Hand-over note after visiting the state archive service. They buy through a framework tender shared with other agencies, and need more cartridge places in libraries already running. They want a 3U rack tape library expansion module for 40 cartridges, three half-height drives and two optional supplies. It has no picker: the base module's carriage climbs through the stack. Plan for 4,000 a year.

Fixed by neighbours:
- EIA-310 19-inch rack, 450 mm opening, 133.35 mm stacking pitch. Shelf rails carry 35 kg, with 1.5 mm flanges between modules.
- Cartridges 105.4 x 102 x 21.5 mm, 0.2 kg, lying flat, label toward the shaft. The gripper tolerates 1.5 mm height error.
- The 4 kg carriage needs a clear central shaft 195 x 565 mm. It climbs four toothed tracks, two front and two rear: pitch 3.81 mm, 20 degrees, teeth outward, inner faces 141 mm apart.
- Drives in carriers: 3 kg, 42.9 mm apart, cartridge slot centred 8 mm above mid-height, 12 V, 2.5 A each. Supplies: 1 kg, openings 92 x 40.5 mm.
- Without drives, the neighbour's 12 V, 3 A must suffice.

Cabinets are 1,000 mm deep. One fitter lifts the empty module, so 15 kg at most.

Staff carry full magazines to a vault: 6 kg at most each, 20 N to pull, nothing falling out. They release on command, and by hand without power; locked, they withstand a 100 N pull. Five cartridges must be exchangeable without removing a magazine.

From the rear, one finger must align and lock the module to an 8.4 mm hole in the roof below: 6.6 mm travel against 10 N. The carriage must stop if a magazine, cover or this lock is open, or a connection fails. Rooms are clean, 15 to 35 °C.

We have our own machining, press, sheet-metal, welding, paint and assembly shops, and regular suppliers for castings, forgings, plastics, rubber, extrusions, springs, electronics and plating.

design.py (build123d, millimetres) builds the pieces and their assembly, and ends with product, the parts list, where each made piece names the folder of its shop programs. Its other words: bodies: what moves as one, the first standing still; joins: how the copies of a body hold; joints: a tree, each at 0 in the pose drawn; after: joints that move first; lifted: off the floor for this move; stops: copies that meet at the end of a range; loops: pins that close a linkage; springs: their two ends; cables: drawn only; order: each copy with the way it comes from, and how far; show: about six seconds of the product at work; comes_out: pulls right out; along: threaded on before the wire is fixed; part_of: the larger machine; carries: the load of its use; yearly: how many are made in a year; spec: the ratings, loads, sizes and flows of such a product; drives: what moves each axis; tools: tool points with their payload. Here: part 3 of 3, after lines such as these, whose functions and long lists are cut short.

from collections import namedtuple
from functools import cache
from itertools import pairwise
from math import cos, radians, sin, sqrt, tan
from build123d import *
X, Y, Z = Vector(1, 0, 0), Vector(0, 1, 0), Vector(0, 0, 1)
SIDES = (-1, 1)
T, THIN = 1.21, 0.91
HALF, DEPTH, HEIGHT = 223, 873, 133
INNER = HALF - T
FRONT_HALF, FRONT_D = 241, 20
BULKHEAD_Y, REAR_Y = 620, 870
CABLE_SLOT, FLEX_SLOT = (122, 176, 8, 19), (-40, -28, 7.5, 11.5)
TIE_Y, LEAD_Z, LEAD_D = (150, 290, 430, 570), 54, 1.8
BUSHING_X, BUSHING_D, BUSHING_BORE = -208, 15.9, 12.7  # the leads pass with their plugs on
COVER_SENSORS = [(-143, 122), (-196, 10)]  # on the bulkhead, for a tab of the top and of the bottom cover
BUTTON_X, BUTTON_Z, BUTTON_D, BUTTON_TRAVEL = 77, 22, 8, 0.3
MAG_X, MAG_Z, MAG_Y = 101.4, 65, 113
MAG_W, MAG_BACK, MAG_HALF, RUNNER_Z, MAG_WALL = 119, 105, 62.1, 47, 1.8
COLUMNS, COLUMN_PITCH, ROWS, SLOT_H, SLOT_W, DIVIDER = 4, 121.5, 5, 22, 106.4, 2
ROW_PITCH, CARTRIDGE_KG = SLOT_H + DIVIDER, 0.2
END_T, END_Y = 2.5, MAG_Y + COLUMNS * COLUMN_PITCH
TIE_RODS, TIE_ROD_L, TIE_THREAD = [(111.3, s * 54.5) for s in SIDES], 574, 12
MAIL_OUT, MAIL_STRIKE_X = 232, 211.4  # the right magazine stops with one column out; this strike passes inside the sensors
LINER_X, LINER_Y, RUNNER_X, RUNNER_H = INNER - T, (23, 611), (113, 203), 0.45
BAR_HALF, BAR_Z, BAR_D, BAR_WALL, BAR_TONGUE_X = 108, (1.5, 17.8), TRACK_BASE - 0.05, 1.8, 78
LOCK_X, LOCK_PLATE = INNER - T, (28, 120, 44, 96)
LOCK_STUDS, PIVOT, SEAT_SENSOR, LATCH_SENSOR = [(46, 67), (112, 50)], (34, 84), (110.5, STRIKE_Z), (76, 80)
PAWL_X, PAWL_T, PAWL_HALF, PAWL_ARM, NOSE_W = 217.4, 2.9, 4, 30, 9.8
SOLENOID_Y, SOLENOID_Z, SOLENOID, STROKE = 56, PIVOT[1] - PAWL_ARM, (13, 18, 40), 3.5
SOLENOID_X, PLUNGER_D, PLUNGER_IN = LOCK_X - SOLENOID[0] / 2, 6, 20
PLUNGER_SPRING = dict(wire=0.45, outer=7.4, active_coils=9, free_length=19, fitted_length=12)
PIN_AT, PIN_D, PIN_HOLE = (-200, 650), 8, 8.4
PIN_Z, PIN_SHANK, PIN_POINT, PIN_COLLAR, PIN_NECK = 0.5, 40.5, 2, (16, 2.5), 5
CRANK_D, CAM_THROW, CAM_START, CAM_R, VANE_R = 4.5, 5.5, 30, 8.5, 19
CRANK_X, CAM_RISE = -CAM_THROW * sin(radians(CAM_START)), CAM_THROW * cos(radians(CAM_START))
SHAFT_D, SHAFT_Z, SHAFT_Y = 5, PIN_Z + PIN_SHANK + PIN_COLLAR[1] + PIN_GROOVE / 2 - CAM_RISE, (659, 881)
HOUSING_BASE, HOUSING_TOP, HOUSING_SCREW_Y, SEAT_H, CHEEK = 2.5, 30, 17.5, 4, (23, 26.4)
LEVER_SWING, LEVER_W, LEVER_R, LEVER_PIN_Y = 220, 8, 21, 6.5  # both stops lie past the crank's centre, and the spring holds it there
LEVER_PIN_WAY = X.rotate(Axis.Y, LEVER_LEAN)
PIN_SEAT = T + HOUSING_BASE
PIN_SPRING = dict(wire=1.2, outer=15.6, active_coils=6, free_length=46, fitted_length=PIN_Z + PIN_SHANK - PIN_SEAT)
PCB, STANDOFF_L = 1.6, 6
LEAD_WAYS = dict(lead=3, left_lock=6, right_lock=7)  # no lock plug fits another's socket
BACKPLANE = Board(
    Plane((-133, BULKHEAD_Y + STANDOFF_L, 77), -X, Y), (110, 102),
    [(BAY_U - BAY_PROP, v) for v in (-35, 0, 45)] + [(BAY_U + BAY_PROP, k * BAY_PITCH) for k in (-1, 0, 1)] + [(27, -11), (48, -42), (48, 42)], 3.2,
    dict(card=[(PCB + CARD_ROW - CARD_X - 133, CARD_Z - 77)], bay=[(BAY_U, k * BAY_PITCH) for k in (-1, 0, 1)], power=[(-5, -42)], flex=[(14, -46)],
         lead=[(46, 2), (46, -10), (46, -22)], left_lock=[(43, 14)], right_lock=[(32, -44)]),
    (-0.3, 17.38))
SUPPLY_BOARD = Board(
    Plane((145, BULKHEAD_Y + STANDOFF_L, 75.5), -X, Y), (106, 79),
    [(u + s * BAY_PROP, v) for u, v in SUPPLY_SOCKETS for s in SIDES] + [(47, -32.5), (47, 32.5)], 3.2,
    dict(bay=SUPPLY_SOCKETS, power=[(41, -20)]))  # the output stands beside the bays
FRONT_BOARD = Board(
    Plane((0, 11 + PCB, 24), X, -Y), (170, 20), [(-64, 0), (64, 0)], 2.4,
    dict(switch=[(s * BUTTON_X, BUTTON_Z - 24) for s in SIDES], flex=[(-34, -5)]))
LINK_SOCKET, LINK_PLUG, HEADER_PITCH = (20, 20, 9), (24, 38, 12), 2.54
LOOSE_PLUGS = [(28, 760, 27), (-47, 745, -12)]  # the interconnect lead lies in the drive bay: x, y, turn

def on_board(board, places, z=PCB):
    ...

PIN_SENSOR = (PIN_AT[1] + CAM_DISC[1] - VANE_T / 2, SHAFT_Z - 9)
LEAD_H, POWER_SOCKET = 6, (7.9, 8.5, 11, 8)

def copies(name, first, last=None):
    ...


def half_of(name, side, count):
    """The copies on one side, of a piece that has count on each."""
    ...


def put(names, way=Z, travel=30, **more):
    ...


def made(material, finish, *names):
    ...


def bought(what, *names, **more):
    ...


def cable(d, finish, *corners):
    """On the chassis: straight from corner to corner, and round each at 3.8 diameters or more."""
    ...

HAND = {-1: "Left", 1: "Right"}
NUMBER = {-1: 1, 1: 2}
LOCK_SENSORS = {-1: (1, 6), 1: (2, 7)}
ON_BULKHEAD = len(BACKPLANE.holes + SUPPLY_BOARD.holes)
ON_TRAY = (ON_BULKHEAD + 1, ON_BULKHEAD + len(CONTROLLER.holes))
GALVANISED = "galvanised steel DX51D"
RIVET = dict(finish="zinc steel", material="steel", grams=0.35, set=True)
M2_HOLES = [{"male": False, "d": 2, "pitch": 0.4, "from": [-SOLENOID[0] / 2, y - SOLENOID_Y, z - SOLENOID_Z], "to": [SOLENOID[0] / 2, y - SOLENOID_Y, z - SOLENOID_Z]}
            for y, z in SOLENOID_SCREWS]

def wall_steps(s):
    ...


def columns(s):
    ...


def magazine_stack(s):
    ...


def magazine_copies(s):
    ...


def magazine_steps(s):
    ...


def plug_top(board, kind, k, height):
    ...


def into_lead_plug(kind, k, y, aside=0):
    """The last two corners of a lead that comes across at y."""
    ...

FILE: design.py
def lock_lead(s, k):
    """From the solenoid, the seat sensor and the latch sensor, laid into the liner's hooks; those of the right side cross in the duct."""
    x, z, plate = s * (LINER_X - 1.1), LEAD_Z + (k - 1) * LEAD_D, s * (LOCK_X - 1.5)
    start = ([(s * SOLENOID_X, SOLENOID_Y + SOLENOID[2], z), (s * (SOLENOID_X + 1), LOCK_PLATE[1], z)],
             [(plate, SEAT_SENSOR[0], SEAT_SENSOR[1] - 7), (plate, SEAT_SENSOR[0], z + 4), (plate, LOCK_PLATE[1] + 6, z)],
             [(plate, LATCH_SENSOR[0] + 5, LATCH_SENSOR[1] - 3), (plate, LATCH_SENSOR[0] + 8, 66), (plate, LOCK_PLATE[1], z + 6)])[k]
    if s < 0:
        last, end = into_lead_plug("left_lock", 0, 644 + 2 * k, 4 * (k - 1))
        lane = BUSHING_X - 2
        rest = [(x, 590, z), (lane, 608, z), (lane, 639 - 2 * k, z), (lane, last.Y, last.Z)]
    else:
        (last, end), y, duct = into_lead_plug("right_lock", 0, 644, 4 * (k - 1)), 615 + 1.4 * k, 14.8 - 1.4 * (k % 2)
        rest = [(x, y, z), (185, y, z), (140, y, duct), (end.X, y, duct), (end.X, last.Y, duct)]
    return cable(LEAD_D, "black rubber", *start, (x, TIE_Y[0] - 10, z), *rest, last, end)


def alignment_lead():
    last, end = into_lead_plug("lead", 0, 649)
    return cable(LEAD_D, "black rubber", (1.5 - INNER, PIN_SENSOR[0] - 5, PIN_SENSOR[1] + 3), (2.5 - INNER, last.Y, last.Z), last, end)


def cover_lead(k):
    """From the top or the bottom cover's sensor, through the bushing."""
    (x, z), (last, end), lane, height = COVER_SENSORS[k], into_lead_plug("lead", 1 + k, 645), BUSHING_X + 2, LEAD_Z + 1.5 - 3 * k
    return cable(LEAD_D, "black rubber", (x - 7, BULKHEAD_Y - 1.5, z), (lane - 8 * k, 609 + 8 * k, z), (lane, 609, height), (lane, 630, height),
                 (last.X - 13, last.Y, last.Z + 1.5 * k), last, end)


def power_wire(k):
    """Red from pin 1 to pin 1, black from pin 2 to pin 2."""
    start, end = (plug_top(board, "power", 0, POWER_SOCKET[2]) + (2 - 4 * k) * X for board in (SUPPLY_BOARD, BACKPLANE))
    rear, lane, low = 653, 134 + 4 * k, 12
    right, left = ([(s * lane, 615 - 3.5 * k, low), (s * (BAR_HALF + 4), 616.5, 10.5 - 3.2 * k)] for s in (1, -1))
    return cable(3, ("red", "black")[k] + " rubber", start, (start.X, rear + 4 * k, start.Z), (start.X, rear + 4 * k, low), (lane, rear + 4 * k, low),
                 *right, *left[::-1], (end.X, rear, low - 0.5), (end.X, rear, end.Z), end)


def flat_cable():
    start, end = (on_board(board, board.sockets["flex"], PCB + 1)[0].position - 2.75 * Z for board in (FRONT_BOARD, BACKPLANE))
    slot, x, under, (front, rear) = sum(FLEX_SLOT[2:]) / 2, -RUNNER_X[0], T - 0.25, LINER_Y
    run = [(front + 1.5, under), (front + 27, under), (front + 33, under + RUNNER_H), (rear - 17, under + RUNNER_H), (rear - 11, under), (rear + 1, under)]
    return cable(0.4, "white plastic", start, (start.X, start.Y, slot), (start.X, 25, slot), (-60, front + 1.5, under), *((x, y, z) for y, z in run),
                 (x, rear + 6, 2.4), (end.X, rear + 3, 2.4), (end.X, rear + 3, 10.5), (end.X, end.Y, 10.5), end)


def link_lead():
    """115 long between its plugs; the sockets of two stacked modules stand 73 apart."""
    (a, ahead), (b, back) = ((Vector(x, y, T + LINK_PLUG[2] / 2) + (LINK_PLUG[1] / 2 + 5) * way, way) for x, y, turn in LOOSE_PLUGS for way in [Y.rotate(Axis.Z, turn)])
    return cable(4.5, "black rubber", a, a + 42 * ahead - Z, b + 49 * back - Z, b)


LEAD_SOCKET_COPIES, LEAD_PLUG_COPIES = ([*copies(f"Lead {half}", 1, 3), f"Left lock {half}-1", f"Right lock {half}-1"] for half in ("socket", "plug"))
SOLDERED = {
    "Backplane-1": ["Card socket-1", *copies("Bay socket", 1, 3), "Flex socket-1", *LEAD_SOCKET_COPIES, "Power socket-1"],
    "Supply board-1": [*copies("Bay socket", 4, 5), "Power socket-2"],
    "Controller board-1": ["Card header-1", *copies("Link socket", 1, 2)],
    "Front board-1": ["Flex socket-2", *copies("Switch", 1, 2)]}
PRESSED = {
    "Bulkhead-1": copies("Standoff", 1, ON_BULKHEAD) + copies("Sensor stud", 4, 5),
    "Controller tray-1": copies("Standoff", *ON_TRAY) + copies("Ferrule", 1, 2), "Left partition-1": copies("Lever stop", 1, 2),
    "Left wall-1": [*half_of("Wall stud", -1, 2), "Pawl stop-1", "Sensor stud-3"], "Right wall-1": [*half_of("Wall stud", 1, 2), "Pawl stop-2"],
    "Alignment shaft-1": ["Cam pin-1", "Lever pin-1"], "Cam-1": ["Cam pin-1"], "Lever-1": ["Lever pin-1"],
    **{f"Lock plate-{n}": [f"Pawl pivot-{n}", *(f"Sensor stud-{k}" for k in LOCK_SENSORS[s])] for s, n in NUMBER.items()},
    **{f"{HAND[s]} head-1": half_of("Insert", s, 2) for s in SIDES},
    **{f"Switch stem-{n}": [f"Button-{n}"] for n in (1, 2)},
    **{socket: [plug] for socket, plug in zip(LEAD_SOCKET_COPIES, LEAD_PLUG_COPIES)},
    **{f"Power socket-{n}": [f"Power plug-{n}"] for n in (1, 2)}}

product = {
    "name": "Tape library expansion module, 3U, 40 slots",
    "yearly": 4000,
    "part_of": "rack-mounted tape library",
    "pieces": {
        **made(GALVANISED, "zinc steel", "Bulkhead", "Left partition", "Right partition", "Left wall", "Right wall", "Left liner", "Right liner",
               "Supply shelf", "Drive blank", "Supply blank", "Controller tray", "Lock plate", "Target plate"),
        **made("aluminium 5754", "aluminium", "Floor", "Top plate"),  # keeps the full module within the rails' 35 kg
        **made("steel DC01", "#2b2b30 paint", "Front frame"),
        **made("PC-ABS", "#1c1b21 plastic", "Bezel", "Left ear cover", "Right ear cover", "Left fascia", "Right fascia"),
        **made("PC", "#2c2c31 plastic", "Left head", "Right head", "Left segment", "Right segment", "Mail segment", "Left stop segment", "Left end plate", "Right end plate"),
        **made("PC", "clear", "Window"),
        **made("PC", "#141416 translucent plastic", "Button"),  # smoked: black until its lamp is lit
        **made("acetal (POM)", "#e3d3b8 plastic", "Left track", "Right track"),
        **made("PC-ABS", "#e6e1d6 plastic", "Cross bar"),
        **made("acetal (POM)", "#dcdcd8 plastic", "Left clip", "Right clip", "Cam"),
        **made("zinc", "zinc", "Left pawl", "Right pawl"),
        **made("PA6-GF30", "black plastic", "Card rail", "Pin housing"),
        **made("PC-ABS", "#2f6db5 plastic", "Lever"),
        **made("stainless steel 304", "stainless steel", "Cross rod"),
        **made("free-cutting steel 11SMnPb30", "zinc steel", "Alignment pin", "Alignment shaft"),
        **made("spring steel", "steel", "Plunger spring", "Pin spring"),
        **made("FR4", "green", "Backplane", "Supply board", "Controller board", "Front board"),
        "Tie rod": {**made("mild steel S235", "zinc steel", "Tie rod")["Tie rod"], "threads": [
            {"male": True, "d": 4, "pitch": 0.7, "from": [0, 0, z0], "to": [0, 0, z1]} for z0, z1 in ((0, TIE_THREAD), (TIE_ROD_L, TIE_ROD_L - TIE_THREAD))]},
        **bought("blind rivet ISO 15978 3.2x6 countersunk", "Floor rivet", "Wall rivet", "Ear rivet", "Liner rivet", "Tongue rivet", "Shelf rivet", **RIVET),
        **bought("blind rivet ISO 15978 3.2x8 countersunk", "Rail rivet", **RIVET),
        **bought("ISO7380 M3x4", "Top screw"),
        **bought("ISO7045 M3x5", "Blank screw", "Pivot screw", "Stop screw", "Housing screw"),  # pivot and stop screws have a locking patch
        **bought("ISO7045 M3x6", "Track screw", "Board screw"),
        **bought("ISO7045 M3x8", "Clip screw"),
        **bought("wafer-head screw M2x4 with locking patch", "Solenoid screw", finish="zinc steel", material="steel", grams=0.15,
                 threads=[{"male": True, "d": 2, "pitch": 0.4, "from": [0, 0, 0], "to": [0, 0, -4]}]),
        **bought("ISO7045 M5x12", "Rack screw", hosted=True, finish="blackened steel"),
        **bought("TAPPING 2.9x9.5", "Bezel screw", "Fascia screw"),
        **bought("TAPPING 2.2x6.5", "Front board screw"),
        **bought("captive panel thumbscrew M3 with clinch ferrule", "Thumbscrew", finish="#2f6db5 plastic", material="steel", grams=3,
                 threads=[{"male": True, "d": 3, "pitch": 0.5, "from": [0, 0, -4], "to": [0, 0, -9]}]),
        **bought("captive panel thumbscrew M3 with clinch ferrule", "Ferrule", finish="zinc steel", material="steel", grams=1.4),
        **bought("ISO4032 M3", "Lock nut", "Sensor nut"),
        **bought("ISO10511 M4", "Tie nut"),
        **bought("compression spring 1.4x8x21, 23 N/mm, 136 N as fitted", "Tie spring", finish="steel", material="steel", grams=2),
        **bought("ISO7089 M3", "Pivot washer", "Stop washer"),
        **bought("INSERT M4x8", "Insert"),
        **bought("STUD M3x6", "Wall stud", "Sensor stud"),

        **bought("STANDOFF M3x6", "Standoff", "Pawl pivot", "Lever stop"),
        **bought("STANDOFF M3x8", "Pawl stop"),
        **bought("slotted spring pin ISO 8752 2x10", "Cam pin", "Lever pin", finish="blackened steel", material="steel", grams=0.2),
        **bought("snap bushing for a 15.9 hole, bore 12.7", "Bushing", finish="black plastic", material="PA6", grams=0.6),
        **bought("rectangular rubber grommet for a 54x11 slot", "Grommet", finish="black rubber", material="rubber", grams=0.8),
        **bought("rectangular rubber grommet for a 12x4 slot", "Flex grommet", finish="black rubber", material="rubber", grams=0.2),
        **bought("open-frame pull solenoid 12 V 15 W at 10% duty, 6 N at stroke 3.5", "Solenoid", finish="zinc steel", material="steel", grams=46, threads=M2_HOLES),
        **bought("open-frame pull solenoid 12 V 15 W at 10% duty, 6 N at stroke 3.5", "Plunger", finish="steel", material="steel", grams=8),
        **bought("slotted optical sensor 5 V, gap 5, output high when blocked, with lead", "Sensor", finish="black plastic", material="PC", grams=2),
        **bought("tactile push switch 6x6x7, 12 V 50 mA, 3.5 N", "Switch", "Switch stem", finish="black plastic", material="PA6", grams=0.2),
        **bought("DIN 41612 C/3 socket, 30-way, 2 A", "Card socket", finish="grey plastic", material="PBT", grams=5),
        **bought("DIN 41612 C/3 shrouded right-angle header, 30-way, 2 A", "Card header", finish="grey plastic", material="PBT", grams=5),
        **bought("shielded I/O socket, 14-way, pitch 2, right angle, 1 A a pin", "Link socket", finish="nickel", material="steel", grams=6),
        **bought("shielded I/O plug, 14-way, moulded on the interconnect lead", "Link plug", finish="black plastic", material="PVC", grams=18),
        **bought("Micro-Fit BMI blind-mate header 2x5, 5 A a pin", "Bay socket", finish="black plastic", material="PA6", grams=3),
        **bought("flat cable socket, 6-way, pitch 0.5", "Flex socket", finish="white plastic", material="PA6", grams=0.3),
        **bought("JST PH header, 3-way, 2 A", "Lead socket", finish="white plastic", material="PA6", grams=0.3),
        **bought("JST PH keyed plug, 3-way, 2 A", "Lead plug", finish="white plastic", material="PA6", grams=0.2),
        **{f"{hand} lock {half}": {"bought": f"JST PH {what}, {LEAD_WAYS[hand.lower() + '_lock']}-way, 2 A", "finish": "white plastic", "material": "PA6", "grams": 0.5}
           for hand in HAND.values() for half, what in (("socket", "header"), ("plug", "keyed plug"))},
        **bought("JST VH header, 2-way, 10 A", "Power socket", finish="white plastic", material="PA6", grams=1),
        **bought("JST VH keyed plug, 2-way, 10 A", "Power plug", finish="white plastic", material="PA6", grams=1),
    },
    "bodies": {
        "chassis": ["Floor-1"],
        **{f"{HAND[s].lower()} magazine": magazine_copies(s) for s in SIDES},
        **{f"{HAND[s].lower()} pawl": [f"{HAND[s]} pawl-1"] for s in SIDES},
        **{f"{HAND[s].lower()} plunger": [f"Plunger-{NUMBER[s]}"] for s in SIDES},
        **{f"{HAND[s].lower()} button": [f"Button-{NUMBER[s]}", f"Switch stem-{NUMBER[s]}"] for s in SIDES},
        "lever": ["Alignment shaft-1", "Cam-1", "Lever-1", "Cam pin-1", "Lever pin-1"],
        "pin": ["Alignment pin-1", "Pin spring-1"],
    },
    "joins": [
        *([part, board, "solder"] for board, parts in SOLDERED.items() for part in parts),
        *([part, seat, "press"] for seat, parts in PRESSED.items() for part in parts),
        ["Bushing-1", "Bulkhead-1", "snap"],
        *([f"{hand} ear cover-1", f"{hand} wall-1", "snap"] for hand in HAND.values()),
        *([behind, ahead, "snap"] for s in SIDES for ahead, behind in pairwise(magazine_stack(s))),
        *([plug, "Floor-1", "rests"] for plug in copies("Link plug", 1, 2)),
    ],
    "joints": [
        *(joint for s in SIDES for hand in [HAND[s].lower()] for joint in (
            {"name": f"{hand} magazine", "type": "slide", "on": "chassis", "moves": f"{hand} magazine", "at": [s * (MAG_X + MAG_W / 2), MAG_Y, MAG_Z],
             "axis": [0, -1, 0], "range": [0, 610], "comes_out": True, "after": {f"{hand} plunger": STROKE}},
            {"name": f"{hand} plunger", "type": "slide", "on": "chassis", "moves": f"{hand} plunger", "at": [s * SOLENOID_X, SOLENOID_Y, SOLENOID_Z],
             "axis": [0, 1, 0], "range": [0, STROKE]},
            {"name": f"{hand} pawl", "type": "hinge", "on": "chassis", "moves": f"{hand} pawl", "at": [s * PAWL_X, *PIVOT], "axis": [1, 0, 0], "range": [0, 7]},
            {"name": f"{hand} button", "type": "slide", "on": "chassis", "moves": f"{hand} button", "at": [s * BUTTON_X, 8, BUTTON_Z],
             "axis": [0, 1, 0], "range": [0, BUTTON_TRAVEL]})),
        {"name": "lever", "type": "hinge", "on": "chassis", "moves": "lever", "at": [*PIN_AT, SHAFT_Z], "axis": [0, -1, 0], "range": [0, LEVER_SWING], "lifted": True},
        {"name": "pin", "type": "slide", "on": "chassis", "moves": "pin", "at": [*PIN_AT, HOUSING_TOP / 2], "axis": [0, 0, -1], "range": [0, CAM_RISE + CAM_THROW], "lifted": True},
    ],
    "stops": [
        *(stop for s in SIDES for hand, n in [(HAND[s], NUMBER[s])] for stop in (
            {"joint": f"{hand.lower()} magazine", "at": 0, "between": [f"{hand} fascia-1", "Front frame-1"]},
            {"joint": f"{hand.lower()} pawl", "at": 0, "between": [f"{hand} pawl-1", f"Pawl stop-{n}"]},
            {"joint": f"{hand.lower()} plunger", "at": STROKE, "between": [f"Plunger-{n}", f"Solenoid-{n}"]},
            {"joint": f"{hand.lower()} button", "at": 0, "between": [f"Switch stem-{n}", f"Switch-{n}"]},
            {"joint": f"{hand.lower()} button", "at": BUTTON_TRAVEL, "between": [f"Switch stem-{n}", f"Switch-{n}"]})),
        {"joint": "lever", "at": 0, "between": ["Lever-1", "Lever stop-1"]},
        {"joint": "lever", "at": LEVER_SWING, "between": ["Lever-1", "Lever stop-2"]},
    ],
    "loops": [
        *({"between": [f"{HAND[s].lower()} pawl", f"{HAND[s].lower()} plunger"], "type": "slot", "at": [s * (PAWL_X - 1), PIVOT[0], SOLENOID_Z],
           "axis": [1, 0, 0], "along": [0, 0, 1]} for s in SIDES),
        {"between": ["pin", "lever"], "type": "slot", "at": [PIN_AT[0] + CRANK_X, PIN_AT[1] + PIN_NECK, SHAFT_Z + CAM_RISE], "axis": [0, 1, 0], "along": [1, 0, 0]},
    ],
    "springs": [
        *({"copy": f"Plunger spring-{NUMBER[s]}", "from": ["chassis", [s * SOLENOID_X, SOLENOID_Y, SOLENOID_Z]],
           "to": [f"{HAND[s].lower()} plunger", [s * SOLENOID_X, SOLENOID_Y - PLUNGER_SPRING["fitted_length"], SOLENOID_Z]]} for s in SIDES),
        {"copy": "Pin spring-1", "from": ["chassis", [*PIN_AT, PIN_SEAT]], "to": ["pin", [*PIN_AT, PIN_SEAT + PIN_SPRING["fitted_length"]]]},
    ],
    "tools": [{"on": columns(s)[1], "at": [s * (MAG_X + MAG_BACK / 2), (MAG_Y + END_Y) / 2, MAG_Z], "payload_kg": COLUMNS * ROWS * CARTRIDGE_KG} for s in SIDES],
    "carries": [{"on": columns(s), "newtons": 10 * COLUMNS * ROWS * CARTRIDGE_KG} for s in SIDES],
    "drives": [{"joint": f"{HAND[s].lower()} plunger", "by": [f"Solenoid-{NUMBER[s]}", f"Plunger-{NUMBER[s]}"], "rated": 6, "peak": 15, "speed": 100}
               for s in SIDES],  # N at the start of the stroke, and seated
    # Rails: 12 V 3 A from the neighbouring module through either link socket, fused on the controller; 5 V 0.2 A from the controller's
    # regulator; 12 V 10 A for the drives, from optional supplies through the supply board's fuse and two power wires to the backplane.
    # Solenoids, 12 V 1.25 A each to pull in, then chopped to a quarter: the controller's Q1 and Q2, through the card socket, the backplane
    # and each lock's plug. A seat and a latch sensor in each lock, the alignment sensor and two cover sensors, 5 V: controller inputs,
    # a lead each to the backplane. Buttons and lamps, 5 V through a fuse of their own: the flat cable.
    # There is no stop button. The picker runs only while a loop through all modules to the outer covers is closed. The controller's relay K1
    # closes this module's part, and the sensors switch its coil directly: an open lock, a loose plug or a dead supply stops the picker.
    "cables": [
        *(lock_lead(s, k) for s in SIDES for k in range(3)),
        alignment_lead(), cover_lead(0), cover_lead(1), power_wire(0), power_wire(1), flat_cable(), link_lead(),
    ],
    "order": [
        put("Floor-1"),
        {"group": "bulkhead", "steps": [
            put("Bulkhead-1"),
            put(copies("Standoff", 1, ON_BULKHEAD), -Y, 10),
            put(copies("Sensor stud", 4, 5), Y, 10),
            put(copies("Sensor", 4, 5), -Y, 12),
            put(copies("Sensor nut", 4, 5), -Y, 10),
            put(["Bushing-1", *copies("Grommet", 1, 2)], -Y, 10),
            *(step for board in ("Backplane-1", "Supply board-1") for step in (put(board, Y), put(SOLDERED[board], Y, 15))),
            put(copies("Board screw", 1, ON_BULKHEAD), Y, 15)]},
        put("@bulkhead"),
        put(copies("Floor rivet", 1, 4), -Z, 10),
        put("Pin housing-1"),
        put(copies("Housing screw", 1, 2), Z, 50),
        put("Pin spring-1", Z, 50),
        put("Alignment pin-1", Z, 60),
        put("Cam-1", -X),
        {"group": "card cage", "steps": [
            put("Left partition-1"),
            put(copies("Lever stop", 1, 2), -Y, 10),
            {"put": ["Card rail-1"], "path": [[0, 0, 5], [-40, 0, 0]]},
            put(copies("Rail rivet", 1, 2), -Z, 10),
            {"put": ["Card rail-2"], "path": [[0, 0, -5], [-40, 0, 0]]},
            put(copies("Rail rivet", 3, 4), Z, 10)]},
        put("@card cage", Y, 245),
        {"group": "supply bay", "steps": [put("Right partition-1"), put(copies("Supply shelf", 1, 2), -Y, 230), put(copies("Shelf rivet", 1, 4), -X, 10)]},
        put("@supply bay", Z, 135),
        put(copies("Floor rivet", 5, 10), -Z, 10),
        put("Alignment shaft-1", Y, 250),
        put("Cam pin-1", -X, 25),
        put("Lever-1", Y, 15),
        put("Lever pin-1", -LEVER_PIN_WAY, 15),
        *wall_steps(-1),
        *wall_steps(1),
        put(copies("Tongue rivet", 1, 4), -Z, 10),
        *({"put": [plug], "path": [[0, 12, 0], [0, 0, 110]]} for plug in LEAD_PLUG_COPIES),
        *({"put": [f"Power plug-{n}"], "path": [[0, 12, 0], [35 * s, 0, 0], [0, 0, 110]]} for s, n in NUMBER.items()),
        {"put": ["Cross bar-1"], "path": [[0, -3, 0], [0, 0, 12], [0, -30, 0]]},
        put("Cross rod-1", -Y, 10),
        put("Target plate-1", -Y, 10),
        put(["Left clip-1", "Right clip-1"], -Y, 15),
        put(copies("Clip screw", 1, 2), -Y, 15),
        put(["Left track-1", "Right track-1"], -Y),
        put(copies("Track screw", 1, 4), -Y, 25),
        put("Front frame-1", -Y),
        put(copies("Ear rivet", 1, 4), -Y, 10),
        put("Flex grommet-1", Y, 10),
        put(["Left track-2", "Right track-2"], Y),
        put(copies("Track screw", 5, 8), Y, 25),
        {"group": "front panel", "steps": [
            put("Bezel-1"),
            put("Window-1", Y),
            {"group": "front board", "steps": [
                put("Front board-1"), put("Flex socket-2", -Y, 10), *(put([f"Switch-{n}", f"Switch stem-{n}"], -Y, 10) for n in (1, 2)),
                put(copies("Button", 1, 2), -Y, 10)]},
            put("@front board", Y),
            put(copies("Front board screw", 1, 2), Y, 15)]},
        put("@front panel", -Y),
        put(copies("Bezel screw", 1, 4), Y, 15),
        put(copies("Rack screw", 1, 2), -Y),
        put(["Left ear cover-1", "Right ear cover-1"], -Y),
        {"group": "controller", "steps": [
            put("Controller tray-1"),
            put(copies("Standoff", *ON_TRAY), X, 10),
            *(put([f"Ferrule-{n}", f"Thumbscrew-{n}"], Y, 15) for n in (1, 2)),
            {"group": "controller board", "steps": [put("Controller board-1"), put(SOLDERED["Controller board-1"], -X, 15)]},
            {"put": ["@controller board"], "path": [[0, -10, 0], [-50, 0, 0]]},
            put(copies("Board screw", *ON_TRAY), -X, 15)]},
        put("@controller", Y, 245),
        put(copies("Drive blank", 1, 3) + copies("Supply blank", 1, 2), Y, 15),
        put(copies("Blank screw", 1, 10), Y, 15),
        put("Top plate-1"),
        put(copies("Top screw", 1, 6), Z, 15),
        *({"put": [f"Link plug-{n}"], "path": [[0, 0, 35], [-x, 0, 0], [0, -250, 0], [0, 0, 110]]} for n, (x, _, _) in enumerate(LOOSE_PLUGS, 1)),
        *magazine_steps(-1),
        *magazine_steps(1),
    ],
    "show": [
        {"move": {"right button": BUTTON_TRAVEL, "right plunger": STROKE}, "seconds": 0.3},
        {"move": {"right button": 0, "right magazine": 100}, "seconds": 0.4},
        {"move": {"right plunger": 0}, "seconds": 0.1},
        {"move": {"right magazine": MAIL_OUT}, "seconds": 0.5},
        {"move": {"left button": BUTTON_TRAVEL, "left plunger": STROKE, "right plunger": STROKE}, "seconds": 0.4},
        {"move": {"left button": 0, "left magazine": 480, "right magazine": 480}, "seconds": 1.3},
        {"move": {"left magazine": 0, "right magazine": 0}, "seconds": 1.5},
        {"move": {"left plunger": 0, "right plunger": 0}, "seconds": 0.3},
        {"move": {"lever": LEVER_SWING}, "seconds": 0.8},
        {"move": {"lever": 0}, "seconds": 0.6},
    ],
    "spec": {
        "size": [2 * FRONT_HALF, 883, HEIGHT], "grams": 11800, "volts": 12, "mates": [["Front frame-1", "rack 19"]],
        "work": [{"drive": "lever", "by": "finger", "out": "pin", "travel": 6.6, "newtons": 10}]},
}
